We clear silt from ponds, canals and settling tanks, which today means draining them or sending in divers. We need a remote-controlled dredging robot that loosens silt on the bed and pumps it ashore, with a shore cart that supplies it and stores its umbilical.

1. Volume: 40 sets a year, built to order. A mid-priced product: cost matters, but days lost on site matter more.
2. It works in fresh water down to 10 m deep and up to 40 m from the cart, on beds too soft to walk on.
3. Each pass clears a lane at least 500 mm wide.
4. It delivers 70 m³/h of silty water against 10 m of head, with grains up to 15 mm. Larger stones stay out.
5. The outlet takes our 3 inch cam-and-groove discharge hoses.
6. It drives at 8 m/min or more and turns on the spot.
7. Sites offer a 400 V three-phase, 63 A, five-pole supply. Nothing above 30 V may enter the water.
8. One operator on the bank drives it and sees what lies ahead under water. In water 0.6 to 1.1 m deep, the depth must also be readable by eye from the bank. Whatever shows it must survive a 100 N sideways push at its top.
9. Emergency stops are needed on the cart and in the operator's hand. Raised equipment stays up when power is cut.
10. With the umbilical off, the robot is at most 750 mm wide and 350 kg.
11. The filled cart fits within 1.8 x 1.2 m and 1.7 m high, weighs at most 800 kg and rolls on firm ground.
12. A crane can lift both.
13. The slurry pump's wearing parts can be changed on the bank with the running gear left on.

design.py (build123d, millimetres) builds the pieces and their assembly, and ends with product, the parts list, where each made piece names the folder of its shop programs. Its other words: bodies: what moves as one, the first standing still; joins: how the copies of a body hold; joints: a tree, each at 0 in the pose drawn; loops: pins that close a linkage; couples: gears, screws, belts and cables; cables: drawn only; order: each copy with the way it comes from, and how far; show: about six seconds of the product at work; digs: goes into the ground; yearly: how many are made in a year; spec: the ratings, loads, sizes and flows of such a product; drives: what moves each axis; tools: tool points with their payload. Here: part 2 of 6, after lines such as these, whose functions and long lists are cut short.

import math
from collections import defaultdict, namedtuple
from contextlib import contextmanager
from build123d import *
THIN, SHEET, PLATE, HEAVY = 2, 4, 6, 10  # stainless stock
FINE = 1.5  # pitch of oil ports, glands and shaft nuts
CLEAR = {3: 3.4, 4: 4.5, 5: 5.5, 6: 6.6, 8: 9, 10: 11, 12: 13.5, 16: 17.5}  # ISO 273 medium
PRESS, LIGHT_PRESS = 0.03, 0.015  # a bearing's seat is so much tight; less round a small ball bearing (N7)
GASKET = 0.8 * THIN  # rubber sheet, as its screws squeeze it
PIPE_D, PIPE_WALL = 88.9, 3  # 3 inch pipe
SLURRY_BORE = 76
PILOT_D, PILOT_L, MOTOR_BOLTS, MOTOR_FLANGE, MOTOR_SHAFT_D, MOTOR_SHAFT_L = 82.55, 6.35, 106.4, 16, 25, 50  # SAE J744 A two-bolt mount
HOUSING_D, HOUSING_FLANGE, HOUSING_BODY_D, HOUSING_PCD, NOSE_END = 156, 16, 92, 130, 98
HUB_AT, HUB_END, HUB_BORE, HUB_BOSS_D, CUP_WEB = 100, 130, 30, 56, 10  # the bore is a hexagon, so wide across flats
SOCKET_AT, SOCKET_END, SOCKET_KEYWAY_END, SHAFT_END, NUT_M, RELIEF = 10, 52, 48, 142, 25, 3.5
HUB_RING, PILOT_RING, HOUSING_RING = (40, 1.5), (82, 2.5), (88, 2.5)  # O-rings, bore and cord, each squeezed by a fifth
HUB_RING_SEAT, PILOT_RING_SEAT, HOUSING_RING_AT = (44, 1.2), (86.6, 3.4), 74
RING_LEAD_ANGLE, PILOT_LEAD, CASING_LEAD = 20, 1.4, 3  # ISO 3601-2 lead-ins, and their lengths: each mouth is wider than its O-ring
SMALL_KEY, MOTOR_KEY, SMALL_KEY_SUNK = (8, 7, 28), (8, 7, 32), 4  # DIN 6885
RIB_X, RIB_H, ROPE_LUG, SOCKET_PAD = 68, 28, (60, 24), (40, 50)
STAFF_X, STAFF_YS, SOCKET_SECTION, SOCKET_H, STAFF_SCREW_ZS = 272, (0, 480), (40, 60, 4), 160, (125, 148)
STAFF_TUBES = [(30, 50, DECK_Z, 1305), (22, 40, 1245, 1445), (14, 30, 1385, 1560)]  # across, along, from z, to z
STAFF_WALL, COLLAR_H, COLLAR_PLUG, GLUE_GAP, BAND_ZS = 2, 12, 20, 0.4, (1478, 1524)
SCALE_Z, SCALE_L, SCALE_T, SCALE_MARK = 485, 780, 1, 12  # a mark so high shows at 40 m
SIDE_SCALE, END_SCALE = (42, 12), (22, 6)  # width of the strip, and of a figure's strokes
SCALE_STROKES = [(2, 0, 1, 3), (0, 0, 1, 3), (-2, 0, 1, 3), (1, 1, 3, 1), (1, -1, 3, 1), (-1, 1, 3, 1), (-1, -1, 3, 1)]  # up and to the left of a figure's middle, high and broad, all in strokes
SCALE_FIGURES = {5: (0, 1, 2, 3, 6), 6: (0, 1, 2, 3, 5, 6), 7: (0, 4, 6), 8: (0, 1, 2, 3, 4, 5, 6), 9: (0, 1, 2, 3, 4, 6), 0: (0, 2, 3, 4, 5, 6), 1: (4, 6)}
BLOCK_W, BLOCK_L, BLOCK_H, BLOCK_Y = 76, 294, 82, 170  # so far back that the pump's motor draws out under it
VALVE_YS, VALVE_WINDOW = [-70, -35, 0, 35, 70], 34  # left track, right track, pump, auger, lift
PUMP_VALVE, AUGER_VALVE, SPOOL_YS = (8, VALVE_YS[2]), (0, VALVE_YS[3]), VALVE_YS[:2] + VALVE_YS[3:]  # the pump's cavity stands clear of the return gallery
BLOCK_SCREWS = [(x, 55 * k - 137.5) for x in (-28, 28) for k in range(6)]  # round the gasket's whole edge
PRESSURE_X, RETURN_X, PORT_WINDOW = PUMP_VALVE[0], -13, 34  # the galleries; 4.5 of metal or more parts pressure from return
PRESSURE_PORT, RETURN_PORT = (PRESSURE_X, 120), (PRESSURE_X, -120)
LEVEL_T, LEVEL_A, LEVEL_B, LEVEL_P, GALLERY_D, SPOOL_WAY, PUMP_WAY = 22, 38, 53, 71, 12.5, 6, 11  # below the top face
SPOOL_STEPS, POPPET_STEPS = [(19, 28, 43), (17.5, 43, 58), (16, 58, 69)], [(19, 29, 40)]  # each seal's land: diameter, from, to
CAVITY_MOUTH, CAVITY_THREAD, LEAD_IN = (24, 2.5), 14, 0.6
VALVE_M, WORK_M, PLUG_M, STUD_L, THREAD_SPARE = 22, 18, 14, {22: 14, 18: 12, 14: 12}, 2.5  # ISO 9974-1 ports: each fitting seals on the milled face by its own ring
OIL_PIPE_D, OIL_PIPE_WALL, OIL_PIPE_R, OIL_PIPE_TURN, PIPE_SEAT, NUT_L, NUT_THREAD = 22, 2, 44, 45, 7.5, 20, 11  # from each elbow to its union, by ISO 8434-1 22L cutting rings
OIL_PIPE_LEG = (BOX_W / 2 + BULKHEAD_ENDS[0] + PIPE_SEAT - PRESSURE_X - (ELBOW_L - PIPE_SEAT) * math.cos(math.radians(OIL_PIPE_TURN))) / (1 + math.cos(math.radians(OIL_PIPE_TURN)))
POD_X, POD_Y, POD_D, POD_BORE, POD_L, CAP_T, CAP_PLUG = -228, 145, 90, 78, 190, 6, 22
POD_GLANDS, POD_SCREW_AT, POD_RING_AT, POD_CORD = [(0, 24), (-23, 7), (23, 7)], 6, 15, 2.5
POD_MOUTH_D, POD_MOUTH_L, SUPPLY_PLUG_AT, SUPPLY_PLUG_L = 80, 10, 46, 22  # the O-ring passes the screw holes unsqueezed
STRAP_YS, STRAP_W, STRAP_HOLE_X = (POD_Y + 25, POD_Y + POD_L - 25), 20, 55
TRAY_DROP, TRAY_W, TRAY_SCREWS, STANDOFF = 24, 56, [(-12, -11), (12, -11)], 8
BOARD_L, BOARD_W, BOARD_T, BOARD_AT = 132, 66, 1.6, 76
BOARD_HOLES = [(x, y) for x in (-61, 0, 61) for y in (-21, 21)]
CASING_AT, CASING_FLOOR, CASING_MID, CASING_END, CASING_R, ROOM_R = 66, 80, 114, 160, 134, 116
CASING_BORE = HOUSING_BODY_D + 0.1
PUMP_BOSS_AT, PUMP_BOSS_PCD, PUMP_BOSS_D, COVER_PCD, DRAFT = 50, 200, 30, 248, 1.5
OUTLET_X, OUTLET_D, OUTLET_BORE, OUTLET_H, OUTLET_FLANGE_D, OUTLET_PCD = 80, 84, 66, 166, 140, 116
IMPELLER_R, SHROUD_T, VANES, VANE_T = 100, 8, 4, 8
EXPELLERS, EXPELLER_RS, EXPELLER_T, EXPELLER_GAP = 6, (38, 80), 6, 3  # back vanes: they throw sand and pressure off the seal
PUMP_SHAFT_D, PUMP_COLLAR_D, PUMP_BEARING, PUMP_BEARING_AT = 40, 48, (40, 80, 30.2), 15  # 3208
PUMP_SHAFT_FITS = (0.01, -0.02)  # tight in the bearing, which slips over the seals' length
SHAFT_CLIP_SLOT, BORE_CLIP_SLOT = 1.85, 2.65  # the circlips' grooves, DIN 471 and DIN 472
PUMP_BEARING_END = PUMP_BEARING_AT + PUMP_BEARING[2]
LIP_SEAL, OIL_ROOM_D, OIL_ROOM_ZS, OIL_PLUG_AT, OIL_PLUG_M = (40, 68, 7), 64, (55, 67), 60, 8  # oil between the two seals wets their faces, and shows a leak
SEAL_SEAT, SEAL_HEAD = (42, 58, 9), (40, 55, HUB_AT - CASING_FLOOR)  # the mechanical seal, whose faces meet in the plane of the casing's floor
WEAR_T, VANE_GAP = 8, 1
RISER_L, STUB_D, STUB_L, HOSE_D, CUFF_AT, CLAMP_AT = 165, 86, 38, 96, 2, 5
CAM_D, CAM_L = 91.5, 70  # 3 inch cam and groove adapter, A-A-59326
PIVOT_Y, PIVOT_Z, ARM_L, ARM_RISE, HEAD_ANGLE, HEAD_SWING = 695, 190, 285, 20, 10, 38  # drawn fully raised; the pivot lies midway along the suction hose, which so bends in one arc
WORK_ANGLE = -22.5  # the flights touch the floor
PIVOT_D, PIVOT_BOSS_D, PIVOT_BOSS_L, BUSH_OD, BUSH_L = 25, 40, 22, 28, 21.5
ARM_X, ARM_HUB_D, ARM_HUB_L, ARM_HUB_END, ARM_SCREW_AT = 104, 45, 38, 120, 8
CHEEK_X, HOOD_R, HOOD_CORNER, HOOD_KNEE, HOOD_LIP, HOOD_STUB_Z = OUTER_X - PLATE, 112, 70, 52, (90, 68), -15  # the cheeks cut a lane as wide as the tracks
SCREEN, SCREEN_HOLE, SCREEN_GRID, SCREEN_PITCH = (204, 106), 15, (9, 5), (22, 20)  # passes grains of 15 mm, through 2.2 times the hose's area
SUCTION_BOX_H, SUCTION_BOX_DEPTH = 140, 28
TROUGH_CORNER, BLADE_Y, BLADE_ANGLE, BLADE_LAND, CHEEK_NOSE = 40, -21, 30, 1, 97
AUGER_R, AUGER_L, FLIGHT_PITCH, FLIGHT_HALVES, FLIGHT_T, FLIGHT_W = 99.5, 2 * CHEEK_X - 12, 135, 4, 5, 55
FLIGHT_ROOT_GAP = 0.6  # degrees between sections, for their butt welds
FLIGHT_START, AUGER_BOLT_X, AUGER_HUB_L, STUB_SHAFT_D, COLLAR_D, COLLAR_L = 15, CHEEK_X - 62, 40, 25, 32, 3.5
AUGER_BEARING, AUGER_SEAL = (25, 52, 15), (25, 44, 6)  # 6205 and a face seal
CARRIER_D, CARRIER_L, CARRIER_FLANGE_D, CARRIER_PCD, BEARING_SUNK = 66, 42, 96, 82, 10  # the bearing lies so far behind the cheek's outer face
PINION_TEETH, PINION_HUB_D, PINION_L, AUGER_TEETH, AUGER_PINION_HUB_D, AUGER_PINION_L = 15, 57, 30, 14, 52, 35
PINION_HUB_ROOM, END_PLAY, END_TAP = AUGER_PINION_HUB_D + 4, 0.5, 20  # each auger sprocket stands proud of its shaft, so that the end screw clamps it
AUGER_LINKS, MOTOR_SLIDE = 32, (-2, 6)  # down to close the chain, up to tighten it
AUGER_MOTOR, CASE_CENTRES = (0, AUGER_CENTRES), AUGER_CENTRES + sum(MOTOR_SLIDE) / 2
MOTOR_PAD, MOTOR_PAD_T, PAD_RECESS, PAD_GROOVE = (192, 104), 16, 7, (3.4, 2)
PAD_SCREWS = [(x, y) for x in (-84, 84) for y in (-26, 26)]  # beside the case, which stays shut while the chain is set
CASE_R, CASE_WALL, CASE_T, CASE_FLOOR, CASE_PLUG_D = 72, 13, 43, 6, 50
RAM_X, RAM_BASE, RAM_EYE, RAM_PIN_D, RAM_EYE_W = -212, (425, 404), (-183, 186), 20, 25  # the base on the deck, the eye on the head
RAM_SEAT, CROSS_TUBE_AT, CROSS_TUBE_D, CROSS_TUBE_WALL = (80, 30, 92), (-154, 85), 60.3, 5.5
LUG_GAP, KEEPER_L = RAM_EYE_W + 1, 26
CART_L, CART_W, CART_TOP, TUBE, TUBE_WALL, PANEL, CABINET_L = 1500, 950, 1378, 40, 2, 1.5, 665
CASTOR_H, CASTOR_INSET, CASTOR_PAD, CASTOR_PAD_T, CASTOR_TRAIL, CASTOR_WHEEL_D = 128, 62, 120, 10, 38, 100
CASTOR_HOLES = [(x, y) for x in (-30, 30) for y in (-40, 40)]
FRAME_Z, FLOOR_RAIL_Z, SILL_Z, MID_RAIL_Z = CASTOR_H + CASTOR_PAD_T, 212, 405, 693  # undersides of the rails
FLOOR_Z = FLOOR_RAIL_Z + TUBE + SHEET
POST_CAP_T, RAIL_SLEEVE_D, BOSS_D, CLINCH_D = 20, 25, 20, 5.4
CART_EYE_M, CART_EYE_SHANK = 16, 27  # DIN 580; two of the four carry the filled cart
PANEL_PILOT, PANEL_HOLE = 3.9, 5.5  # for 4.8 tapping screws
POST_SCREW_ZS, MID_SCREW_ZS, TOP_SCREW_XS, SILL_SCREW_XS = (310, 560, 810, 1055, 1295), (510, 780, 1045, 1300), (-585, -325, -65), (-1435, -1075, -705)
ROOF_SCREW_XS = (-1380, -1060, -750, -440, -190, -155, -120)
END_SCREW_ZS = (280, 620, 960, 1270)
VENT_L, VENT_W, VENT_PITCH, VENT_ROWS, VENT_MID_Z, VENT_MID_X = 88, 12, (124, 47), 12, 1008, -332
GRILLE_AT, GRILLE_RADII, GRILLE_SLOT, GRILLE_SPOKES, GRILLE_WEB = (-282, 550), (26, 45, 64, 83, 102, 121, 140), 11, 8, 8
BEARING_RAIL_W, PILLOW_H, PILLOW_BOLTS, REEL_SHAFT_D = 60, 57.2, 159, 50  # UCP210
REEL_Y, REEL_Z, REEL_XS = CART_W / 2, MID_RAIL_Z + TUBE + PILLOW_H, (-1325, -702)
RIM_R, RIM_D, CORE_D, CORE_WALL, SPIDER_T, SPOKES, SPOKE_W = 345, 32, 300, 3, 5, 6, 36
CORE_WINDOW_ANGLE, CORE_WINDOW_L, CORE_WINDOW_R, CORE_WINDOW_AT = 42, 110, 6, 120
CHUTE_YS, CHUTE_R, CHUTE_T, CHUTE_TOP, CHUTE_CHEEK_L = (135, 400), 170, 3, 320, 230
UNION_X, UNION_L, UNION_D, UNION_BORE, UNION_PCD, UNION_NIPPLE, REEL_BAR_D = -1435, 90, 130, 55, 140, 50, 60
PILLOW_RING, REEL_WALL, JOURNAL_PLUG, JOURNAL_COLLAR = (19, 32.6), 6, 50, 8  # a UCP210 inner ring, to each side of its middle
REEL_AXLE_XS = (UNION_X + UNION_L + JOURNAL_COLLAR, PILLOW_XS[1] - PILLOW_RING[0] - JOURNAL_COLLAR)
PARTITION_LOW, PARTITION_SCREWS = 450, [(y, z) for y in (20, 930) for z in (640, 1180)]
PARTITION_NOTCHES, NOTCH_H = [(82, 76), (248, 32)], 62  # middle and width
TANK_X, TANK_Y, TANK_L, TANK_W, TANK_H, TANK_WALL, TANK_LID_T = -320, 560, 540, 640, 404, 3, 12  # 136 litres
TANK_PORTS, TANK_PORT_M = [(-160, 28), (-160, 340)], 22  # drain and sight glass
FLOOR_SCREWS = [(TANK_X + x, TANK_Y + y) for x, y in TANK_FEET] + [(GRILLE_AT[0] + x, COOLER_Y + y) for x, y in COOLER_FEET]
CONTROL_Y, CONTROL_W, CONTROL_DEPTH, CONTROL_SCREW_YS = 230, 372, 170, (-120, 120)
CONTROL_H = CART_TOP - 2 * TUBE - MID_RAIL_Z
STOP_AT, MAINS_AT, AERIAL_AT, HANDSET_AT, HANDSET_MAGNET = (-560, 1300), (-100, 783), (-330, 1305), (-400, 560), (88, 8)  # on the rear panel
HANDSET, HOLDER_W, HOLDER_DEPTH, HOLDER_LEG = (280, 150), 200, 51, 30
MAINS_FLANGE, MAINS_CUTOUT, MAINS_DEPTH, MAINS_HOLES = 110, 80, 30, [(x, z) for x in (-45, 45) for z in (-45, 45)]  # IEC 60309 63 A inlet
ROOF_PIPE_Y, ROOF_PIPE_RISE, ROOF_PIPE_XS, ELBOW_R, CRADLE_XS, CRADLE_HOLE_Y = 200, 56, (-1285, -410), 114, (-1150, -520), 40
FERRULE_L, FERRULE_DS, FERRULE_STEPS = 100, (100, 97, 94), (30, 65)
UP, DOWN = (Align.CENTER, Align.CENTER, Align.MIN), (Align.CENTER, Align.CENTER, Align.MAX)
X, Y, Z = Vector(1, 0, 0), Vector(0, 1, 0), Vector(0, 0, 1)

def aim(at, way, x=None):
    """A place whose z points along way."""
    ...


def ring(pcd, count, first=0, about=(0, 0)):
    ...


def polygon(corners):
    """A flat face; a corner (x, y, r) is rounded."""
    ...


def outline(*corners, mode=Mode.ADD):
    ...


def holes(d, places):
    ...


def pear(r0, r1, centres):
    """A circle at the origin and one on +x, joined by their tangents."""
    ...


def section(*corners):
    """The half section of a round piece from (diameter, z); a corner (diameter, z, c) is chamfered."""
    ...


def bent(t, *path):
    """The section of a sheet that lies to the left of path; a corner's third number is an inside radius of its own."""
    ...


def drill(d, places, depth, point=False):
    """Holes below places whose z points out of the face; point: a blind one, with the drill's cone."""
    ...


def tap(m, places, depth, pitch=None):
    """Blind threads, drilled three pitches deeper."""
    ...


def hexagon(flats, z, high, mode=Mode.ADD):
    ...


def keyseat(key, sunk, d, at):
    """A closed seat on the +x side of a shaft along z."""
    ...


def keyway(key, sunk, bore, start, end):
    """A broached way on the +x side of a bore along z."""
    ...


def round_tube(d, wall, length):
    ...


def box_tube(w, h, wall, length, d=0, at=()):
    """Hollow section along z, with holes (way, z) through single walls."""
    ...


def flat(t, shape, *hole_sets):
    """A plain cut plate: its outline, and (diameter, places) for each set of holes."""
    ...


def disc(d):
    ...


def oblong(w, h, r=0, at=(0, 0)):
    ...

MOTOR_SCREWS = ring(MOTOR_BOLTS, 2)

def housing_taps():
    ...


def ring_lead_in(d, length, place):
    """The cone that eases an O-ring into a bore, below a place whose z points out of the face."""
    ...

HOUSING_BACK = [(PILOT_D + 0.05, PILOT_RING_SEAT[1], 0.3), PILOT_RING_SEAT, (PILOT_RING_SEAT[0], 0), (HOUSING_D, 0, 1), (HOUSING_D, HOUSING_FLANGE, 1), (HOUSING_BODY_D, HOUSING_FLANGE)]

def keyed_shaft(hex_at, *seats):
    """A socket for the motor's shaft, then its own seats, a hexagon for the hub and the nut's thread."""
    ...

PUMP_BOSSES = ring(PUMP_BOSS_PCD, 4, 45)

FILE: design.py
def make_pin_keeper():
    return flat(SHEET, pear(16, 8, KEEPER_L), (RAM_PIN_D + 0.2, [(0, 0)]), (CLEAR[6], [(KEEPER_L, 0)]))


# ---------------------------------------------------------------- Depth staffs


def make_staff_socket():
    return box_tube(*SOCKET_SECTION, SOCKET_H, CLEAR[8], [(-Y, z) for z in STAFF_SCREW_ZS])


def make_socket_pad():
    """Ties a socket to the body's side."""
    return flat(SHEET, oblong(*SOCKET_PAD, 3))


def staff_tube(k):
    across, along, low, high = STAFF_TUBES[k]
    return box_tube(across, along, STAFF_WALL, high - low)


def make_lower_staff():
    return staff_tube(0)


def make_middle_staff():
    return staff_tube(1)


def make_upper_staff():
    return staff_tube(2)


def staff_collar(k):
    """Plugs the top of tube k, and holds the next one."""
    across, along, *_ = STAFF_TUBES[k]
    with BuildPart() as collar:
        with BuildSketch():
            RectangleRounded(across + 3, along + 3, 5)
        extrude(amount=COLLAR_H)
        with BuildSketch():
            RectangleRounded(across - 2 * STAFF_WALL - GLUE_GAP, along - 2 * STAFF_WALL - GLUE_GAP, STAFF_WALL)
        extrude(amount=-COLLAR_PLUG)
        if k + 1 < len(STAFF_TUBES):
            with BuildSketch():
                RectangleRounded(STAFF_TUBES[k + 1][0] + GLUE_GAP, STAFF_TUBES[k + 1][1] + GLUE_GAP, 2 * STAFF_WALL)
            extrude(amount=COLLAR_PLUG, both=True, mode=Mode.SUBTRACT)
        else:
            drill(4, [(0, 0, COLLAR_H)], COLLAR_H + COLLAR_PLUG)  # lets the air out
    return collar.part


def make_lower_collar():
    return staff_collar(0)


def make_middle_collar():
    return staff_collar(1)


def make_staff_cap():
    return staff_collar(2)


def make_staff_band():
    across, along, *_ = STAFF_TUBES[-1]
    with BuildPart() as band:
        with BuildSketch():
            RectangleRounded(across + 5, along + 5, 6)
            RectangleRounded(across + 0.2, along + 0.2, 2 * STAFF_WALL, mode=Mode.SUBTRACT)
        extrude(amount=COLLAR_H)
    return band.part


def staff_scale(wide, stroke):
    """Engraved through a yellow face into black acrylic: a bar at each tenth of a metre above the bed, and its figure above it. Its x points up."""
    with BuildPart() as strip:
        with BuildSketch():
            Rectangle(SCALE_L, wide, align=(Align.MIN, Align.CENTER))
        extrude(amount=SCALE_T)
        with BuildSketch(Plane.XY.offset(SCALE_T)):
            for tenth in range(5, 13):  # the last bar has no room for a figure
                at = 100 * tenth - SCALE_Z
                with Locations((at, 0)):
                    Rectangle(SCALE_MARK, 3 * stroke)
                for k in SCALE_FIGURES.get(tenth % 10, ()):
                    up, left, high, broad = SCALE_STROKES[k]
                    with Locations((at + 50 + up * SCALE_MARK, left * stroke)):
                        Rectangle(high * SCALE_MARK, broad * stroke)
        extrude(amount=-0.3, mode=Mode.SUBTRACT)
    return strip.part


def make_staff_scale():
    return staff_scale(*SIDE_SCALE)


def make_narrow_scale():
    return staff_scale(*END_SCALE)


# ---------------------------------------------------------------- Valve block and electronics pod


GALLERIES = ((PRESSURE_X, LEVEL_P), (RETURN_X, LEVEL_T))
RETURN_LINK = aim((-BLOCK_W / 2, RETURN_PORT[1], -LEVEL_T), -X)  # a plugged drilling from the return gallery to its port


def work_level(y, s):
    """Of the work port at y, on the right (1) or the left (-1)."""
    return LEVEL_T if y == PUMP_VALVE[1] else LEVEL_A if s > 0 else LEVEL_B


def oil_port(m, places):
    drill(m, places, STUD_L[m] + THREAD_SPARE)
    drill(m - FINE, places, STUD_L[m] + THREAD_SPARE + 3)


def cavity(steps):
    """For a cartridge valve: the seat of its top ring, its thread, and lands that step down behind lead-ins, so that no seal passes a port."""
    (mouth, seat), above = CAVITY_MOUTH, VALVE_M - FINE
    corners = [(0, 0), (mouth, 0), (mouth, -seat), (VALVE_M, -seat), (VALVE_M, -CAVITY_THREAD), (above, -CAVITY_THREAD)]
    for d, start, _ in steps:
        corners += [(above, -start), (d + 2 * LEAD_IN, -start), (d, -start - LEAD_IN / math.tan(math.radians(30)))]
        above = d
    return Solid.revolve(section(*corners, (above, -steps[-1][2]), (0, -steps[-1][2])), 360, Axis.Z)


def make_valve_block():
    """Pressure runs along it under the valves' noses, and return beside their tops; the work ports face left and right.
    The pump's valve only opens and shuts its feed: its motor's outlet always lies open to the return."""
    with BuildPart() as block:
        Box(BLOCK_W, BLOCK_L, BLOCK_H, align=DOWN)
        for x, level in GALLERIES:
            ends = [aim((x, end * BLOCK_L / 2, -level), Y * end) for end in (-1, 1)]
            drill(GALLERY_D, ends, BLOCK_L / 2)
            oil_port(PLUG_M, ends)
        oil_port(VALVE_M, [PRESSURE_PORT, RETURN_PORT])
        drill(PUMP_WAY, [PRESSURE_PORT], LEVEL_P)
        drill(GALLERY_D + 2, [RETURN_PORT], LEVEL_T + 6)
        drill(PUMP_WAY, [RETURN_LINK], BLOCK_W / 2 + RETURN_PORT[0])
        oil_port(PLUG_M, [RETURN_LINK])
        for s, x in ((1, PUMP_VALVE[0]), (-1, RETURN_X)):
            ports = {y: aim((s * BLOCK_W / 2, y, -work_level(y, s)), X * s) for y in VALVE_YS}
            oil_port(WORK_M, ports.values())
            drill(SPOOL_WAY, [ports[y] for y in SPOOL_YS], BLOCK_W / 2)
            drill(PUMP_WAY, [ports[PUMP_VALVE[1]]], BLOCK_W / 2 - s * x)
        with Locations(*[(0, y) for y in SPOOL_YS]):
            add(cavity(SPOOL_STEPS), mode=Mode.SUBTRACT)
        with Locations(PUMP_VALVE):
            add(cavity(POPPET_STEPS), mode=Mode.SUBTRACT)
        drill(GALLERY_D + 2, [PUMP_VALVE], LEVEL_P + 3)
        tap(8, [(*p, 0) for p in BLOCK_SCREWS], 13)
    return block.part


def make_block_gasket():
    with BuildPart() as gasket:
        with BuildSketch():
            RectangleRounded(BLOCK_W, BLOCK_L, 4)
            SlotCenterToCenter(VALVE_YS[-1] - VALVE_YS[0], VALVE_WINDOW, rotation=90, mode=Mode.SUBTRACT)
            holes(PORT_WINDOW, [PRESSURE_PORT, RETURN_PORT, PUMP_VALVE])
            holes(CLEAR[8], BLOCK_SCREWS)
        extrude(amount=THIN)
    return gasket.part


OIL_PIPE_WAY = Z.rotate(Axis.Y, OIL_PIPE_TURN)


def make_oil_pipe():
    """From an elbow's seat along +z, and bent toward +x."""
    with BuildPart() as pipe:
        with BuildLine():
            FilletPolyline((0, 0, 0), Z * OIL_PIPE_LEG, (Z + OIL_PIPE_WAY) * OIL_PIPE_LEG, radius=OIL_PIPE_R)
        with BuildSketch():
            Circle(OIL_PIPE_D / 2)
            Circle(OIL_PIPE_D / 2 - OIL_PIPE_WALL, mode=Mode.SUBTRACT)
        sweep()
    return pipe.part


def pod_screws(z, d):
    return [aim((x, y, z), (x, y, 0), Z) for x, y in ring(d, 4, 45)[2:]]


def make_pod_tube():
    end = [(POD_BORE - 2, CAP_PLUG + 3), (POD_BORE, CAP_PLUG + 2), (POD_BORE, POD_MOUTH_L + 2.5), (POD_MOUTH_D, POD_MOUTH_L), (POD_MOUTH_D, 0, 1), (POD_D, 0, 0.5)]
    with BuildPart() as tube:
        revolve(section(*end, *[(d, POD_L - z, *edge) for d, z, *edge in end[::-1]]), Axis.Z)
        drill(CLEAR[4], pod_screws(POD_SCREW_AT, POD_D) + pod_screws(POD_L - POD_SCREW_AT, POD_D), (POD_D - POD_MOUTH_D) / 2 + 1)
    return tube.part


def make_pod_cap():
    plug, root, near, far = POD_BORE - 0.1, POD_BORE - 4, POD_RING_AT - 1.7, POD_RING_AT + 1.7
    neck, step_at = POD_MOUTH_D - 0.2, POD_MOUTH_L - 0.5
    with BuildPart() as cap:
        revolve(section((0, -CAP_T), (POD_D, -CAP_T, 1), (POD_D, 0), (neck, 0), (neck, step_at), (plug, step_at), (plug, near), (root, near), (root, far), (plug, far), (plug, CAP_PLUG, 1), (0, CAP_PLUG)), Axis.Z)
        glands = [aim((*p, -CAP_T), -Z) for p in POD_GLANDS]
        drill(16, glands, 10)
        drill(16 - FINE, glands, CAP_T + CAP_PLUG)
        tap(4, [(*p, CAP_PLUG) for p in TRAY_SCREWS], 9)
        tap(4, pod_screws(POD_SCREW_AT, neck), 8.5)
    return cap.part


def make_pod_tray():
    """Its x runs along the pod from the cap's inner face; the floor's underside lies at z = 0."""
    with BuildPart() as tray:
        with BuildSketch(Plane.XZ):
            add(bent(THIN, (0, TRAY_DROP - 4), (0, 0), (BOARD_AT + BOARD_L / 2, 0)))
        extrude(amount=TRAY_W / 2, both=True)
        drill(CLEAR[4], [aim((0, x, TRAY_DROP + z), -X) for x, z in TRAY_SCREWS], THIN)
        drill(4.2, [(BOARD_AT + x, y, THIN) for x, y in BOARD_HOLES], THIN)
    return tray.part


def make_driver_board():
    return flat(BOARD_T, oblong(BOARD_L, BOARD_W, 2), (3.2, BOARD_HOLES))


def make_pod_pad():
    return flat(THIN, oblong(30, POD_L - 30, 5))


def make_pod_strap():
    r, foot = POD_D / 2, STRAP_HOLE_X + 8
    with BuildPart() as strap:
        with BuildSketch(Plane.XZ):
            add(bent(THIN, (-foot, 0), (-r, 0), (-r, GASKET + POD_D, r - 1), (r, GASKET + POD_D, r - 1), (r, 0), (foot, 0)))
        extrude(amount=STRAP_W / 2, both=True)
        drill(CLEAR[6], [(x, 0, THIN) for x in (-STRAP_HOLE_X, STRAP_HOLE_X)], THIN)
    return strap.part


# ---------------------------------------------------------------- Slurry pump

COVER_SCREWS = ring(COVER_PCD, 6, 45)  # none lies over the outlet
OUTLET_SCREWS = ring(OUTLET_PCD, 4, 45)
OUTLET = aim((OUTLET_X, 0, CASING_MID), -Y, X)  # the pump's -y points up


def casing_outside(stock=0):
    """The casing before it is cored, with machining stock on the faces that seat."""
    taper = math.tan(math.radians(DRAFT))
    back, front = (2 * (CASING_R - taper * abs(CASING_MID - z)) for z in (CASING_AT, CASING_END + stock))
    with BuildPart() as casing:
        with BuildSketch(Plane.XZ):
            outline((0, CASING_AT), (back / 2, CASING_AT, 8), (CASING_R, CASING_MID), (front / 2, CASING_END + stock), (0, CASING_END + stock))
        revolve(axis=Axis.Z)
        with Locations(*[(*p, PUMP_BOSS_AT - stock) for p in PUMP_BOSSES]):
            Cone(PUMP_BOSS_D / 2 - 0.1 * stock, PUMP_BOSS_D / 2 + 0.1 * (CASING_AT - PUMP_BOSS_AT), CASING_AT - PUMP_BOSS_AT + stock, align=UP)
        with Locations(OUTLET):
            add(Solid.revolve(section((0, 0), (OUTLET_D, 0), (OUTLET_D, OUTLET_H - 26), (OUTLET_FLANGE_D, OUTLET_H - 16), (OUTLET_FLANGE_D, OUTLET_H + stock), (0, OUTLET_H + stock)), 360, Axis.Z))
        fillet([e for e in casing.edges() if e.geom_type != GeomType.LINE and PUMP_BOSS_D < e.length < 4 * CASING_R and e.is_interior], 4)  # roots of the bosses and the outlet
    return casing.part


def casing_room(stock=0):
    """The impeller's room, the back bore and the outlet."""
    with BuildPart() as room:
        with BuildSketch(Plane.XZ):
            bore = CASING_BORE / 2 - stock
            outline((0, CASING_AT), (bore, CASING_AT), (bore, CASING_FLOOR), (ROOM_R, CASING_FLOOR, 10), (ROOM_R, CASING_END), (0, CASING_END))
        revolve(axis=Axis.Z)
        with Locations(OUTLET):
            Cylinder(OUTLET_BORE / 2 - 1, OUTLET_H, align=UP)
    return room.part


def make_pump_casing():
    with BuildPart() as casing:
        add(casing_outside())
        add(casing_room(), mode=Mode.SUBTRACT)
        ring_lead_in(CASING_BORE, CASING_LEAD, aim((0, 0, CASING_AT), -Z))
        drill(12, [aim((*p, PUMP_BOSS_AT), -Z) for p in PUMP_BOSSES], CASING_FLOOR - PUMP_BOSS_AT + 1)  # M12 right through; the screws go in with thread sealant
        tap(8, [(*p, CASING_END) for p in COVER_SCREWS], 16)
        drill(10, [OUTLET * Pos(*p, OUTLET_H) for p in OUTLET_SCREWS], 24)
    return casing.part


def make_pump_housing():
    """From the motor: the bearing behind its circlip, a lip seal, the oil room, and the mechanical seal's seat."""
    seat, root, (oil_at, oil_end), seal_at = PUMP_BEARING[1] - LIGHT_PRESS, HOUSING_BODY_D - 3.9, OIL_ROOM_ZS, CASING_FLOOR - SEAL_SEAT[2]
    groove = [(d, HOUSING_RING_AT + z) for d, z in ((HOUSING_BODY_D, -1.7), (root, -1.7), (root, 1.7), (HOUSING_BODY_D, 1.7))]
    clip = [(d, PUMP_BEARING_AT - z) for d, z in ((seat, 0), (BORE_CLIP_GROOVE, 0), (BORE_CLIP_GROOVE, BORE_CLIP_SLOT), (seat, BORE_CLIP_SLOT))]
    with BuildPart() as housing:
        revolve(section(*HOUSING_BACK, *groove, (HOUSING_BODY_D, CASING_FLOOR, 1), (SEAL_SEAT[1], CASING_FLOOR, 1), (SEAL_SEAT[1], seal_at), (50, seal_at), (50, oil_end), (OIL_ROOM_D, oil_end), (OIL_ROOM_D, oil_at),
                        (LIP_SEAL[1], oil_at), (LIP_SEAL[1], PUMP_BEARING_END, 1), (seat, PUMP_BEARING_END), *clip, (seat, PAD_RECESS, 0.5), (PILOT_D + 0.05, PAD_RECESS)), Axis.Z)
        ring_lead_in(PILOT_RING_SEAT[0], PILOT_LEAD, aim((0, 0, 0), -Z))
        housing_taps()
        drill(OIL_PLUG_M, [aim((0, s * HOUSING_BODY_D / 2, OIL_PLUG_AT), Y * s) for s in (-1, 1)], HOUSING_BODY_D / 2)  # to fill, and to drain
    return housing.part


def make_pump_shaft(stock=0):
    """Hardened under both seals, and ground for them and the bearing; stock: what is left for the wheel, on the diameter."""
    (seat, run), root, wide = [PUMP_SHAFT_D + (stock or fit) for fit in PUMP_SHAFT_FITS], SHAFT_CLIP_GROOVE, SHAFT_CLIP_SLOT
    return keyed_shaft(HUB_AT, (PUMP_COLLAR_D, SOCKET_AT, 1), (PUMP_COLLAR_D, PUMP_BEARING_AT, 0.5), (seat, PUMP_BEARING_AT), (seat, PUMP_BEARING_END), (root, PUMP_BEARING_END),
                       (root, PUMP_BEARING_END + wide), (run, PUMP_BEARING_END + wide), (run, HUB_AT, 0.6 + stock / 2))


def impeller_blank(stock=0):
    """Shroud, hub, swept-back vanes and back vanes, with machining stock on the hub."""
    shroud, top, (inner, outer) = HUB_AT + SHROUD_T, CASING_END + GASKET - VANE_GAP, EXPELLER_RS
    with BuildPart() as impeller:
        revolve(section((HUB_BORE - 2 * stock, HUB_AT), (2 * IMPELLER_R, HUB_AT), (2 * IMPELLER_R, shroud), (HUB_BOSS_D, shroud), (HUB_BOSS_D, HUB_END + stock), (HUB_BORE - 2 * stock, HUB_END + stock)), Axis.Z)
        with BuildSketch(Plane.XY.offset(shroud)):
            with PolarLocations(0, VANES):
                SlotArc(Edge.make_circle(64, end_angle=115).translate((-25, 20, 0)), VANE_T)
        extrude(amount=top - shroud)
        with BuildSketch(Plane.XY.offset(HUB_AT)):
            with PolarLocations((inner + outer) / 2, EXPELLERS):
                SlotOverall(outer - inner, EXPELLER_T)
        extrude(amount=CASING_FLOOR + EXPELLER_GAP - HUB_AT)
        for z in (shroud, HUB_AT):  # roots of the vanes and the hub
            fillet([e for e in impeller.edges().filter_by_position(Axis.Z, z - 0.1, z + 0.1) if e.length < 2 * IMPELLER_R and e.is_interior], 2)
        if stock:
            add(make_ring(HUB_BORE - 2 * stock, HUB_BOSS_D + 4, stock).translate((0, 0, HUB_AT - stock)))
    return impeller.part


def make_impeller():
    with BuildPart() as impeller:
        add(impeller_blank())
        hexagon(HUB_BORE, HUB_AT, HUB_END - HUB_AT, Mode.SUBTRACT)
    return impeller.part


def make_pump_spacer():
    return round_tube(25, 5.5, PUMP_BOSS_AT)


def make_wear_plate():
    """The vanes run against it; worn, it is turned over or renewed."""
    return flat(WEAR_T, disc(2 * CASING_R), (SLURRY_BORE, [(0, 0)]), (CLEAR[8], COVER_SCREWS))


def make_pump_cover():
    return flat(PLATE, disc(2 * CASING_R), (STUB_D + 0.4, [(0, 0)]), (CLEAR[8], COVER_SCREWS))


def make_cover_gasket():
    return flat(THIN, disc(2 * CASING_R - 2), (2 * ROOM_R, [(0, 0)]), (CLEAR[8], COVER_SCREWS))


def make_hose_stub():
    bead = STUB_L - 10
    with BuildPart() as stub:
        revolve(section((SLURRY_BORE, -SHEET), (STUB_D, -SHEET), (STUB_D, bead - 2), (STUB_D + 2, bead), (STUB_D + 2, bead + 2), (STUB_D - 3, STUB_L), (SLURRY_BORE, STUB_L)), Axis.Z)
    return stub.part


def make_riser_flange():
    return flat(HEAVY, disc(OUTLET_FLANGE_D), (SLURRY_BORE, [(0, 0)]), (CLEAR[10], OUTLET_SCREWS))


def make_riser_gasket():
    return flat(THIN, disc(OUTLET_FLANGE_D), (SLURRY_BORE, [(0, 0)]), (CLEAR[10], OUTLET_SCREWS))


def make_riser_pipe():
    return round_tube(PIPE_D, PIPE_WALL, RISER_L)


def make_cam_adapter():
    with BuildPart() as adapter:
        revolve(section((SLURRY_BORE, 0), (104, 0, 1), (104, 14, 1), (CAM_D, 14), (CAM_D, 36), (CAM_D - 9, 41), (CAM_D - 9, 47), (CAM_D, 52), (CAM_D, CAM_L, 1.5), (SLURRY_BORE, CAM_L, 1)), Axis.Z)  # the cams' groove has straight flanks
    return adapter.part


# ---------------------------------------------------------------- Head

CARRIER_SCREWS = ring(CARRIER_PCD, 4, 45)
AUGER_MOTOR_SCREWS = ring(MOTOR_BOLTS, 2, about=AUGER_MOTOR)
STUB_END, STUB_KEY_AT = COLLAR_L + AUGER_PINION_L - END_PLAY, COLLAR_L + END_PLAY + MOTOR_KEY[2] / 2


def case_screws():
    """In the chain case's wall, under 60 apart all round; the motor lies on +x."""
    r = CASE_R - CASE_WALL / 2
    low = [*ring(2 * r, 8)[2:7], (CASE_CENTRES / 3, -r), (CASE_CENTRES / 3, r)]
    return low + [(CASE_CENTRES - x, -y) for x, y in low]


def case_outline(inset):
    return pear(CASE_R - inset, CASE_R - inset, CASE_CENTRES)


def hood_blank():
    """Lip, top, back, and the trough under the auger."""
    with BuildPart() as hood:
        with BuildSketch(Plane.YZ):
            add(bent(SHEET, HOOD_LIP, (HOOD_KNEE, HOOD_R), (-HOOD_R, HOOD_R, HOOD_CORNER - SHEET), (-HOOD_R, -HOOD_R, TROUGH_CORNER - SHEET), (BLADE_Y, -HOOD_R)))
        extrude(amount=CHEEK_X, both=True)
        with BuildSketch(Plane.XZ.offset(HOOD_R)):  # the screen's window
            add(oblong(SCREEN[0] + 0.4, SCREEN[1] + 0.4, 6.2, (0, HOOD_STUB_Z)))
        extrude(amount=-SHEET, mode=Mode.SUBTRACT)
    return hood.part


def make_hood():
    """The trough ends in a blade, 4 mm over the floor that the flights sweep."""
    run = (SHEET - BLADE_LAND) / math.tan(math.radians(BLADE_ANGLE))
    with BuildPart() as hood:
        add(hood_blank())
        with BuildSketch(Plane.YZ):
            outline((BLADE_Y, BLADE_LAND - HOOD_R), (BLADE_Y, SHEET - HOOD_R), (BLADE_Y - run, SHEET - HOOD_R))
        extrude(amount=CHEEK_X, both=True, mode=Mode.SUBTRACT)
    return hood.part


def make_screen():
    """It lies flush in the hood's back, so that no stone wedges on a step; the auger, run backward, throws stones out."""
    with BuildPart() as screen:
        with BuildSketch():
            RectangleRounded(*SCREEN, 6)
            with GridLocations(*SCREEN_PITCH, *SCREEN_GRID):
                Rectangle(SCREEN_HOLE, SCREEN_HOLE, mode=Mode.SUBTRACT)
        extrude(amount=PLATE)
    return screen.part

def make_suction_box():
    """Gathers the flow behind the whole screen; its flanges land on the hood's two corners, and the arms close its ends."""
    low, high, back = HOOD_STUB_Z - SUCTION_BOX_H / 2, HOOD_STUB_Z + SUCTION_BOX_H / 2, -HOOD_R - SUCTION_BOX_DEPTH
    low_end, high_end = (r - HOOD_R - math.sqrt(r**2 - (abs(z) - SHEET - HOOD_R + r) ** 2) for z, r in ((low, TROUGH_CORNER), (high, HOOD_CORNER)))
    with BuildPart() as box:
        with BuildSketch(Plane.YZ):
            add(bent(SHEET, (high_end, high), (back, high), (back, low), (low_end, low)))
        extrude(amount=ARM_X, both=True)
        drill(STUB_D + 0.4, [aim((0, back, HOOD_STUB_Z), -Y)], SHEET)
    return box.part


def cheek(driven):
    """At work its sole lies along the floor, and the flights stand proud of sole and nose."""
    edge, heel, tilt = HOOD_R + 6, -HOOD_R - SHEET, math.radians(-WORK_ANGLE)
    sole = [((CHEEK_NOSE + heel * math.cos(tilt)) / math.sin(tilt), heel, 10), (CHEEK_NOSE, CHEEK_NOSE * (math.sin(tilt) - 1) / math.cos(tilt), CHEEK_NOSE)]
    with BuildPart() as plate:
        with BuildSketch():
            outline((-edge, heel, TROUGH_CORNER + SHEET), *sole, (CHEEK_NOSE, HOOD_LIP[1] + 4, 20), (HOOD_KNEE + 4, edge, 20), (-edge, edge, HOOD_CORNER + 6))
            if driven:
                add(case_outline(-4).rotate(Axis.Z, 90))
                with Locations((0, CASE_CENTRES)):
                    RectangleRounded(MOTOR_PAD[0] + 2, MOTOR_PAD[1] - 8, 12)
                for wide, places in ((PINION_HUB_ROOM, [(0, 0)]), (CLEAR[10], PAD_SCREWS)):
                    with Locations(*[(y, CASE_CENTRES + z) for y, z in places]):
                        SlotCenterToCenter(MOTOR_SLIDE[1] - MOTOR_SLIDE[0], wide, rotation=90, mode=Mode.SUBTRACT)
                holes(6, [(-y, x) for x, y in case_screws()])
            Circle(CARRIER_D / 2 + 0.15, mode=Mode.SUBTRACT)
            holes(6, CARRIER_SCREWS)
        extrude(amount=PLATE)
    return plate.part


def make_left_cheek():
    return cheek(True)


def make_right_cheek():
    return cheek(False)


def motor_pad_blank():
    return flat(MOTOR_PAD_T, oblong(*MOTOR_PAD, 10), (PINION_HUB_ROOM, [(0, 0)]), (12, MOTOR_SCREWS), (10, PAD_SCREWS))


def make_motor_pad():
    """Carries the auger's motor, and slides on the cheek to set the chain; an O-ring seals each of its faces."""
    (wide, deep), ring_d, top = PAD_GROOVE, sum(PILOT_RING), [(0, 0, MOTOR_PAD_T)]
    with BuildPart() as pad:
        add(motor_pad_blank())
        drill(PILOT_D + 0.05, top, PAD_RECESS)
        drill(PILOT_RING_SEAT[0], top, PILOT_RING_SEAT[1])
        ring_lead_in(PILOT_RING_SEAT[0], PILOT_LEAD, *top)
        revolve(section((ring_d - wide, 0), (ring_d + wide, 0), (ring_d + wide, deep), (ring_d - wide, deep)), Axis.Z, mode=Mode.SUBTRACT)
    return pad.part


def make_pinion_spacer():
    """Slides over the motor's key, whose end turns it, and carries the sprocket's hub on the shaft's shoulder."""
    with BuildPart() as spacer:
        add(make_ring(MOTOR_SHAFT_D + 0.4, AUGER_PINION_HUB_D - 4, PLATE))
        keyway((MOTOR_KEY[0] + 0.6, MOTOR_KEY[1] + 0.5), SMALL_KEY_SUNK, MOTOR_SHAFT_D, 0, PLATE)
    return spacer.part


def make_end_washer():
    return flat(SHEET, disc(36), (CLEAR[8], [(0, 0)]))


def make_lift_arm():
    low = HOOD_STUB_Z - SUCTION_BOX_H / 2 - 6
    with BuildPart() as arm:
        with BuildSketch():
            outline((-ARM_L, -ARM_RISE - 32), (-HOOD_R - SUCTION_BOX_DEPTH - 6, low, 10), (-HOOD_R, low), (-HOOD_R, 128, 20), (-178, 128, 40), (-ARM_L - 24, 20 - ARM_RISE))
            holes(CROSS_TUBE_D + 0.3, [CROSS_TUBE_AT])
            with Locations((-ARM_L, -ARM_RISE)):
                Circle(32)
                Circle(ARM_HUB_D / 2 + 0.15, mode=Mode.SUBTRACT)
        extrude(amount=HEAVY)
    return arm.part


CROSS_TUBE_XS = (RAM_X - LUG_GAP / 2 - 2 * PLATE, ARM_X + HEAVY + PLATE)


def make_cross_tube():
    """Takes the cylinder's pull from the lugs to both arms, past the hood's thin back."""
    return round_tube(CROSS_TUBE_D, CROSS_TUBE_WALL, CROSS_TUBE_XS[1] - CROSS_TUBE_XS[0])


def make_arm_hub():
    with BuildPart() as hub:
        revolve(section((PIVOT_D, 0, 0.5), (ARM_HUB_D, 0, 1), (ARM_HUB_D, ARM_HUB_L, 0.5), (PIVOT_D, ARM_HUB_L, 0.5)), Axis.Z)
        drill(8, [aim((ARM_HUB_D / 2, 0, ARM_SCREW_AT), X)], ARM_HUB_D / 2)
    return hub.part


def make_pivot_pin():
    d, length = PIVOT_D - 0.06, ARM_HUB_L + BUSH_L + 1
    with BuildPart() as pin:
        revolve(section((0, 5), (34, 5, 1), (34, 0), (d, 0), (d, -length, 1), (0, -length)), Axis.Z)
    return pin.part


def make_head_lug():
    y, z = RAM_EYE
    with BuildPart() as lug:
        with BuildSketch():
            outline((y - 22, z - 10), (-206, 80, 40), (-172, 40, 20), (-HOOD_R, 20), (-HOOD_CORNER, 20), (-45, HOOD_R), (y + 14, z + 19.5))
            holes(CROSS_TUBE_D + 0.3, [CROSS_TUBE_AT])
            with Locations(RAM_EYE):
                Circle(24.2)
                Circle(RAM_PIN_D / 2, mode=Mode.SUBTRACT)
                holes(6, [(0, -KEEPER_L)])
            outline((-HOOD_R, 0), (0, 0), (0, HOOD_R), (-HOOD_R, HOOD_R, HOOD_CORNER), mode=Mode.SUBTRACT)
        extrude(amount=PLATE)
    return lug.part


def make_auger_tube():
    with BuildPart() as tube:
        with Locations((0, 0, -AUGER_L / 2)):
            add(round_tube(PIPE_D, PIPE_WALL, AUGER_L))
        drill(CLEAR[8], [aim((PIPE_D / 2, 0, z), X) for z in (-AUGER_BOLT_X, AUGER_BOLT_X)], PIPE_D)
    return tube.part


def flight_section():
    """Through the axis: the sheet is FLIGHT_T thick square to its slope, which is steeper near the tube."""
    inner, outer = [(r, FLIGHT_T / 2 * math.hypot(1, FLIGHT_PITCH / math.tau / r)) for r in (AUGER_R - FLIGHT_W, AUGER_R)]
    return [(inner[0], -inner[1]), (outer[0], -outer[1]), outer, inner]


def auger_flight(left_hand):
    """Half a turn, pressed from a flat sector of a ring."""
    with BuildPart() as flight:
        with BuildSketch(Plane.XZ):
            outline(*flight_section())
        sweep(path=Edge.make_helix(FLIGHT_PITCH, FLIGHT_PITCH * (180 - FLIGHT_ROOT_GAP) / 360, AUGER_R - FLIGHT_W / 2, lefthand=left_hand), is_frenet=True)
    return flight.part


def make_right_hand_flight():
    return auger_flight(False)


def make_left_hand_flight():
    return auger_flight(True)


def make_auger_hub():
    d, end = PIPE_D - 2 * PIPE_WALL - 0.3, AUGER_HUB_L / 2
    with BuildPart() as hub:
        revolve(section((STUB_SHAFT_D, -end, 0.5), (d, -end, 1), (d, end, 1), (STUB_SHAFT_D, end, 1)), Axis.Z)
        drill(CLEAR[8], [aim((d / 2, 0, 0), X)], d)
    return hub.part


def stub_shaft(driven):
    """From the bearing's outer face: into the auger's hub along -z, and the sprocket's seat along +z."""
    bolt, seat, loose = AUGER_BOLT_X + BEARING_SUNK - CHEEK_X - PLATE, STUB_SHAFT_D + 0.01, STUB_SHAFT_D - 0.05
    outer = [(COLLAR_D, COLLAR_L, 0.5), (STUB_SHAFT_D - 0.02, COLLAR_L), (STUB_SHAFT_D - 0.02, STUB_END, 1), (0, STUB_END)] if driven else [(COLLAR_D, 5, 1), (0, 5)]
    with BuildPart() as stub:
        revolve(section((0, bolt - 18), (loose, bolt - 18, 1.5), (loose, -AUGER_BEARING[2] - 2), (seat, -AUGER_BEARING[2] - 1), (seat, 0), (COLLAR_D, 0), *outer), Axis.Z)
        drill(CLEAR[8], [aim((0, STUB_SHAFT_D / 2, bolt), Y)], STUB_SHAFT_D)
        if driven:
            keyseat(MOTOR_KEY, SMALL_KEY_SUNK, STUB_SHAFT_D, STUB_KEY_AT)
            tap(8, [(0, 0, STUB_END)], END_TAP)
    return stub.part


def make_drive_stub():
    return stub_shaft(True)


def make_idle_stub():
    return stub_shaft(False)


def make_bearing_carrier():
    seat, floor, (_, seal, ring_w) = AUGER_BEARING[1] - LIGHT_PRESS, -BEARING_SUNK - AUGER_BEARING[2], AUGER_SEAL
    with BuildPart() as carrier:
        revolve(section((seal, -CARRIER_L, 0.8), (CARRIER_D, -CARRIER_L, 1), (CARRIER_D, 0), (CARRIER_FLANGE_D, 0), (CARRIER_FLANGE_D, PLATE, 0.5), (PINION_HUB_ROOM, PLATE, 0.5), (PINION_HUB_ROOM, 1 - BEARING_SUNK),
                        (seat, 1 - BEARING_SUNK, 0.5), (seat, floor), (44, floor), (44, floor - 3), (32, floor - 3), (32, ring_w - CARRIER_L), (seal, ring_w - CARRIER_L)), Axis.Z)
        drill(CLEAR[6], [(*p, PLATE) for p in CARRIER_SCREWS], PLATE)
    return carrier.part


def make_bearing_cap():
    return flat(SHEET, disc(CARRIER_FLANGE_D), (CLEAR[6], CARRIER_SCREWS))


def make_cap_gasket():
    return flat(THIN, disc(CARRIER_FLANGE_D), (CARRIER_D, [(0, 0)]), (CLEAR[6], CARRIER_SCREWS))


def make_case_gasket():
    return flat(THIN, case_outline(0) - case_outline(CASE_WALL), (CLEAR[6], case_screws()))


def make_chain_case():
    """Its open face lies at z = 0, the auger's axis at the origin and the motor's on +x."""
    with BuildPart() as case:
        extrude(case_outline(0), CASE_T, dir=Z)
        extrude(case_outline(CASE_WALL), CASE_T - CASE_FLOOR, dir=Z, mode=Mode.SUBTRACT)
        drill(CLEAR[6], [(*p, CASE_T) for p in case_screws()], CASE_T)
        drill(CASE_PLUG_D + 0.4, [(0, 0, CASE_T)], CASE_FLOOR)
    return case.part


# ---------------------------------------------------------------- Cart frame and panels

POST_H = CART_TOP - POST_CAP_T - FRAME_Z
LONG_L, CROSS_L = CART_L - 2 * TUBE, CART_W - 2 * TUBE
MID_X = TUBE / 2 - CABINET_L
END_SCREW_YS = (TUBE / 2, CART_W - TUBE / 2)
PANEL_SCREWS = [*[(-TUBE / 2, z) for z in POST_SCREW_ZS], *[(MID_X, z) for z in MID_SCREW_ZS], *[(x, CART_TOP - TUBE / 2) for x in TOP_SCREW_XS],
                *[(x, SILL_Z + TUBE / 2) for x in SILL_SCREW_XS], (TUBE / 2 - CART_L, POST_SCREW_ZS[0])]
END_SCREWS = [(y, z) for y in END_SCREW_YS for z in END_SCREW_ZS]
ROOF_SCREWS = [(x, y) for y in END_SCREW_YS for x in ROOF_SCREW_XS]
CORNERS = [(x, y) for x in (TUBE / 2 - CART_L, -TUBE / 2) for y in END_SCREW_YS]
CRADLE_SCREWS = [(x + 22, ROOF_PIPE_Y + y) for x in CRADLE_XS for y in (-CRADLE_HOLE_Y, CRADLE_HOLE_Y)]


def frame_tube(length, at=()):
    return box_tube(TUBE, TUBE, TUBE_WALL, length, PANEL_PILOT, at)


def corner_post(end, face, zs):
    """end: toward the end panel; face: toward the side panel, whose screws are at zs."""
    return frame_tube(POST_H, [(end, z - FRAME_Z) for z in END_SCREW_ZS] + [(face, z - FRAME_Z) for z in zs])


def make_front_left_post():
    return corner_post(-X, -Y, POST_SCREW_ZS[:1])


def make_rear_left_post():
    return corner_post(-X, Y, POST_SCREW_ZS[:1])


def make_front_right_post():
    return corner_post(X, -Y, POST_SCREW_ZS)


def make_rear_right_post():
    return corner_post(X, Y, POST_SCREW_ZS)


def make_middle_post():
    low = FLOOR_RAIL_Z + TUBE
    return frame_tube(CART_TOP - TUBE - low, [(-Y, z - low) for z in MID_SCREW_ZS] + [(way, z - low) for way in (X, -X) for _, z in PARTITION_SCREWS[:2]])


def make_long_rail():
    return frame_tube(LONG_L)


def top_rail(face):
    start = TUBE - CART_L
    return frame_tube(LONG_L, [(face, x - start) for x in TOP_SCREW_XS] + [(Y, x - start) for x in ROOF_SCREW_XS])


def make_front_top_rail():
    return top_rail(-X)


def make_rear_top_rail():
    return top_rail(X)


def make_sill_rail():
    start = TUBE - CART_L
    return frame_tube(-CABINET_L - start, [(-X, x - start) for x in SILL_SCREW_XS])


def make_cross_rail():
    return frame_tube(CROSS_L)


def make_control_rail():
    return frame_tube(CROSS_L, [(Y, CONTROL_Y + y - TUBE) for y in CONTROL_SCREW_YS])


def make_bearing_rail():
    bolts = [(Y * side, CROSS_L / 2 + y) for side in (-1, 1) for y in (-PILLOW_BOLTS / 2, PILLOW_BOLTS / 2)]
    with BuildPart() as rail:
        add(box_tube(BEARING_RAIL_W, TUBE, SHEET, CROSS_L, RAIL_SLEEVE_D, bolts))
        drill(BOSS_D, [aim((-BEARING_RAIL_W / 2, 0, CROSS_L / 2), -X)], SHEET + 1)  # for the union's torque arm
    return rail.part


def make_rail_sleeve():
    """Keeps a pillow block's bolt from crushing the rail."""
    return round_tube(RAIL_SLEEVE_D, SHEET, TUBE)


def make_tapped_boss():
    """M8; three on the reel's flange drive the rotary union, and one in the rail holds its torque arm."""
    return round_tube(BOSS_D, (BOSS_D - 8) / 2, REEL_XS[0] - SPIDER_T / 2 - UNION_X - UNION_L)


def make_frame_strut():
    return frame_tube(FLOOR_RAIL_Z - FRAME_Z - TUBE)


def make_post_cap():
    return flat(POST_CAP_T, oblong(TUBE, TUBE, 4), (CART_EYE_M, [(0, 0)]))


def make_castor_pad():
    return flat(CASTOR_PAD_T, oblong(CASTOR_PAD, CASTOR_PAD, 6), (8, CASTOR_HOLES))


def make_cabinet_floor():
    shape = oblong(CABINET_L - 2 * TUBE - 2, CART_W - TUBE, 3, (-CABINET_L / 2, CART_W / 2))
    return flat(SHEET, shape, (CLEAR[8], FLOOR_SCREWS))


def make_guide_chute():
    """Leads the umbilical in under the frame's left end, so that it rubs on no edge and pulls at the cart's foot."""
    knee, low = TUBE - CART_L + CHUTE_R, FRAME_Z - CHUTE_T
    with BuildPart() as chute:
        with BuildSketch(Plane.XZ.offset(-CHUTE_YS[1])):
            add(bent(CHUTE_T, (-CART_L, low), (knee, low, CHUTE_R - CHUTE_T), (knee, CHUTE_TOP)))
        extrude(amount=CHUTE_YS[1] - CHUTE_YS[0])
    return chute.part


def make_chute_cheek():
    x, low = TUBE - CART_L, FRAME_Z - CHUTE_T
    return flat(PLATE, polygon([(x, low), (x + CHUTE_CHEEK_L, low, 90), (x + CHUTE_CHEEK_L, CHUTE_TOP, 30), (x + CHUTE_R - 20, CHUTE_TOP, 20), (x, FLOOR_RAIL_Z + TUBE)]))


def vents(x, columns):
    with Locations((x, VENT_MID_Z)):
        with GridLocations(*VENT_PITCH, columns, VENT_ROWS):
            SlotOverall(VENT_L, VENT_W, mode=Mode.SUBTRACT)


def side_blank(*lands):
    """lands: where the vents are left out."""
    sill = SILL_Z + TUBE
    with BuildSketch() as blank:
        outline((-CART_L, FLOOR_RAIL_Z, 3), (0, FLOOR_RAIL_Z, 3), (0, CART_TOP, 3), (-CABINET_L, CART_TOP, 3), (-CABINET_L, sill, 3), (-CART_L, sill, 3))
        vents(VENT_MID_X, 4)
        for land in lands:
            add(land)
        holes(PANEL_HOLE, PANEL_SCREWS)
    return blank.sketch


def make_front_panel():
    with BuildSketch() as grille:
        for r in GRILLE_RADII:
            add(disc(2 * r + GRILLE_SLOT) - disc(2 * r - GRILLE_SLOT))
        with PolarLocations(0, GRILLE_SPOKES // 2, angular_range=180):
            Rectangle(3 * GRILLE_RADII[-1], GRILLE_WEB, mode=Mode.SUBTRACT)
    with BuildPart() as panel:
        with BuildSketch():
            add(side_blank())
            with Locations(GRILLE_AT):
                add(grille.sketch, mode=Mode.SUBTRACT)
        extrude(amount=PANEL)
    return panel.part


def make_rear_panel():
    blank = side_blank(oblong(2 * VENT_L + 10, MAINS_FLANGE + 30, at=MAINS_AT))  # no vent beside the inlet
    with BuildPart() as panel:
        with BuildSketch():
            add(blank)
            with Locations(MAINS_AT):
                Circle(MAINS_CUTOUT / 2, mode=Mode.SUBTRACT)
                holes(CLEAR[6], MAINS_HOLES)
            holes(22.3, [STOP_AT])
            holes(16.3, [AERIAL_AT])
        extrude(amount=PANEL)
    return panel.part


def make_handset_holder():
    """A ledge with a lip, on the rear panel; y points down from the handset's middle."""
    ledge = HANDSET[1] / 2
    with BuildPart() as holder:
        with BuildSketch(Plane.YZ):
            add(bent(THIN, (ledge - HOLDER_LEG, HOLDER_DEPTH), (ledge, HOLDER_DEPTH), (ledge, 0), (ledge + HOLDER_LEG, 0)))
        extrude(amount=HOLDER_W / 2, both=True)
    return holder.part


def end_panel(middle, columns, *openings):
    with BuildPart() as panel:
        with BuildSketch():
            add(oblong(CART_W, CART_TOP - FLOOR_RAIL_Z, 3, (CART_W / 2, (CART_TOP + FLOOR_RAIL_Z) / 2)))
            vents(middle, columns)
            holes(PANEL_HOLE, END_SCREWS)
            for opening in openings:
                add(opening, mode=Mode.SUBTRACT)
        extrude(amount=PANEL)
    return panel.part


def make_left_panel():
    return end_panel(CART_W / 2, 6)


def make_right_panel():
    """Open before the control box's cover, and before the tank's drain and sight glass."""
    mouth = oblong(CONTROL_W, CONTROL_H - 2 * THIN, 3, (CONTROL_Y, MID_RAIL_Z + TUBE + CONTROL_H / 2))
    return end_panel(0.7 * CART_W, 3, mouth, *[disc(44).translate((TANK_Y + y, FLOOR_Z + z, 0)) for y, z in TANK_PORTS])


def make_partition():
    """One of two halves, which meet round the reel's shaft and, with the lower partition, keep hands from its chain."""
    top = CART_TOP - TUBE - 3
    with BuildPart() as panel:
        with BuildSketch():
            add(oblong(REEL_Y - 4, top - PARTITION_LOW, 3, (REEL_Y / 2 + 1, (top + PARTITION_LOW) / 2)))
            holes(REEL_BAR_D + 8, [(REEL_Y, REEL_Z)])
            holes(PANEL_HOLE, PARTITION_SCREWS[:2])
        extrude(amount=PANEL)
    return panel.part


def make_lower_partition():
    """Closes the cabinet below the two halves; the oil hoses and the reel's cable pass through its notches."""
    high = PARTITION_LOW + 6 - FLOOR_RAIL_Z - TUBE
    with BuildPart() as sheet:
        with BuildSketch():
            add(oblong(CROSS_L, high, 0, (REEL_Y, high / 2)))
            for y, wide in PARTITION_NOTCHES:
                add(oblong(wide, 2 * NOTCH_H, 10, (y, 0)), mode=Mode.SUBTRACT)
        extrude(amount=THIN)
    return sheet.part


def make_roof():
    """It laps over the panels' top edges."""
    return flat(PANEL, oblong(CART_L + 4 * PANEL, CART_W + 4 * PANEL, 3, (-CART_L / 2, CART_W / 2)), (PANEL_HOLE, ROOF_SCREWS), (CLEAR[CART_EYE_M], CORNERS), (PANEL_PILOT, CRADLE_SCREWS))


def make_pipe_cradle():
    with BuildPart() as cradle:
        with BuildSketch(Plane.XZ):
            add(bent(THIN, (0, ROOF_PIPE_RISE - 22), (0, 0), (34, 0)))
        extrude(amount=CRADLE_HOLE_Y + 14, both=True)
        drill(PIPE_D, [aim((0, 0, ROOF_PIPE_RISE), -X)], THIN)
        drill(PANEL_HOLE, [(22, y, THIN) for y in (-CRADLE_HOLE_Y, CRADLE_HOLE_Y)], THIN)
    return cradle.part


def make_roof_pipe():
    return round_tube(PIPE_D, PIPE_WALL, ROOF_PIPE_XS[1] - ROOF_PIPE_XS[0])


def make_pipe_socket():
    with BuildPart() as socket:
        revolve(section((SLURRY_BORE, 0), (PIPE_D + 3, 0, 1), (PIPE_D + 3, 14), (110, 26), (110, 40, 2), (SLURRY_BORE + 4, 40, 1), (SLURRY_BORE + 4, 20), (SLURRY_BORE, 20)), Axis.Z)
    return socket.part


def make_pipe_ferrule():
    """It stiffens the pipe behind a coupling."""
    steps = [corner for d, start, end in zip(FERRULE_DS, (0, *FERRULE_STEPS), (*FERRULE_STEPS, FERRULE_L)) for corner in ((d, start), (d, end, 0.5))]
    with BuildPart() as ferrule:
        revolve(section((PIPE_D + 0.4, 0, 0.5), *steps, (PIPE_D + 0.4, FERRULE_L, 0.5)), Axis.Z)
    return ferrule.part


# ---------------------------------------------------------------- Reel, tank and control box


def make_reel_rim():
    with BuildPart() as rim:
        with BuildSketch(Plane.XZ):
            with Locations((RIM_R, 0)):
                Circle(RIM_D / 2)
                Circle(RIM_D / 2 - THIN, mode=Mode.SUBTRACT)
        revolve(axis=Axis.Z)
    return rim.part


def make_reel_spider():
    with BuildPart() as spider:
        with BuildSketch():
            Circle(CORE_D / 2 + 12)
            with PolarLocations(0, SPOKES):
                outline((0, -SPOKE_W), (RIM_R, -SPOKE_W / 3), (RIM_R, SPOKE_W / 3), (0, SPOKE_W))
            Circle(RIM_R - RIM_D / 2, mode=Mode.INTERSECT)
            Circle(REEL_BAR_D / 2 + 0.1, mode=Mode.SUBTRACT)
            holes(50, ring(UNION_PCD, 3))
        extrude(amount=SPIDER_T / 2, both=True)
    return spider.part


def make_reel_core():
    """Both hoses and the cable come out by its three windows, through which a spanner reaches their nuts."""
    slope = math.tan(math.radians(CORE_WINDOW_ANGLE / 2))
    with BuildPart() as core:
        add(round_tube(CORE_D, CORE_WALL, REEL_XS[1] - REEL_XS[0] - SPIDER_T))
        for x, y in ring(2, 3):
            for r in (CORE_D / 3, CORE_D / 2 + 1):
                with BuildSketch(Plane((x * r, y * r, CORE_WINDOW_AT), x_dir=Z, z_dir=(x, y, 0))):
                    RectangleRounded(CORE_WINDOW_L, 2 * r * slope, CORE_WINDOW_R)
            loft(mode=Mode.SUBTRACT)
    return core.part


def make_reel_axle():
    return round_tube(REEL_BAR_D, REEL_WALL, REEL_AXLE_XS[1] - REEL_AXLE_XS[0])


def journal(*seats):
    """Plugs the axle tube below z = 0; its seats follow beyond the collar."""
    plug = REEL_BAR_D - 2 * REEL_WALL - 0.3
    return section((0, -JOURNAL_PLUG), (plug, -JOURNAL_PLUG, 1.5), (plug, 0), (REEL_BAR_D, 0), (REEL_BAR_D, JOURNAL_COLLAR, 0.5), *seats)
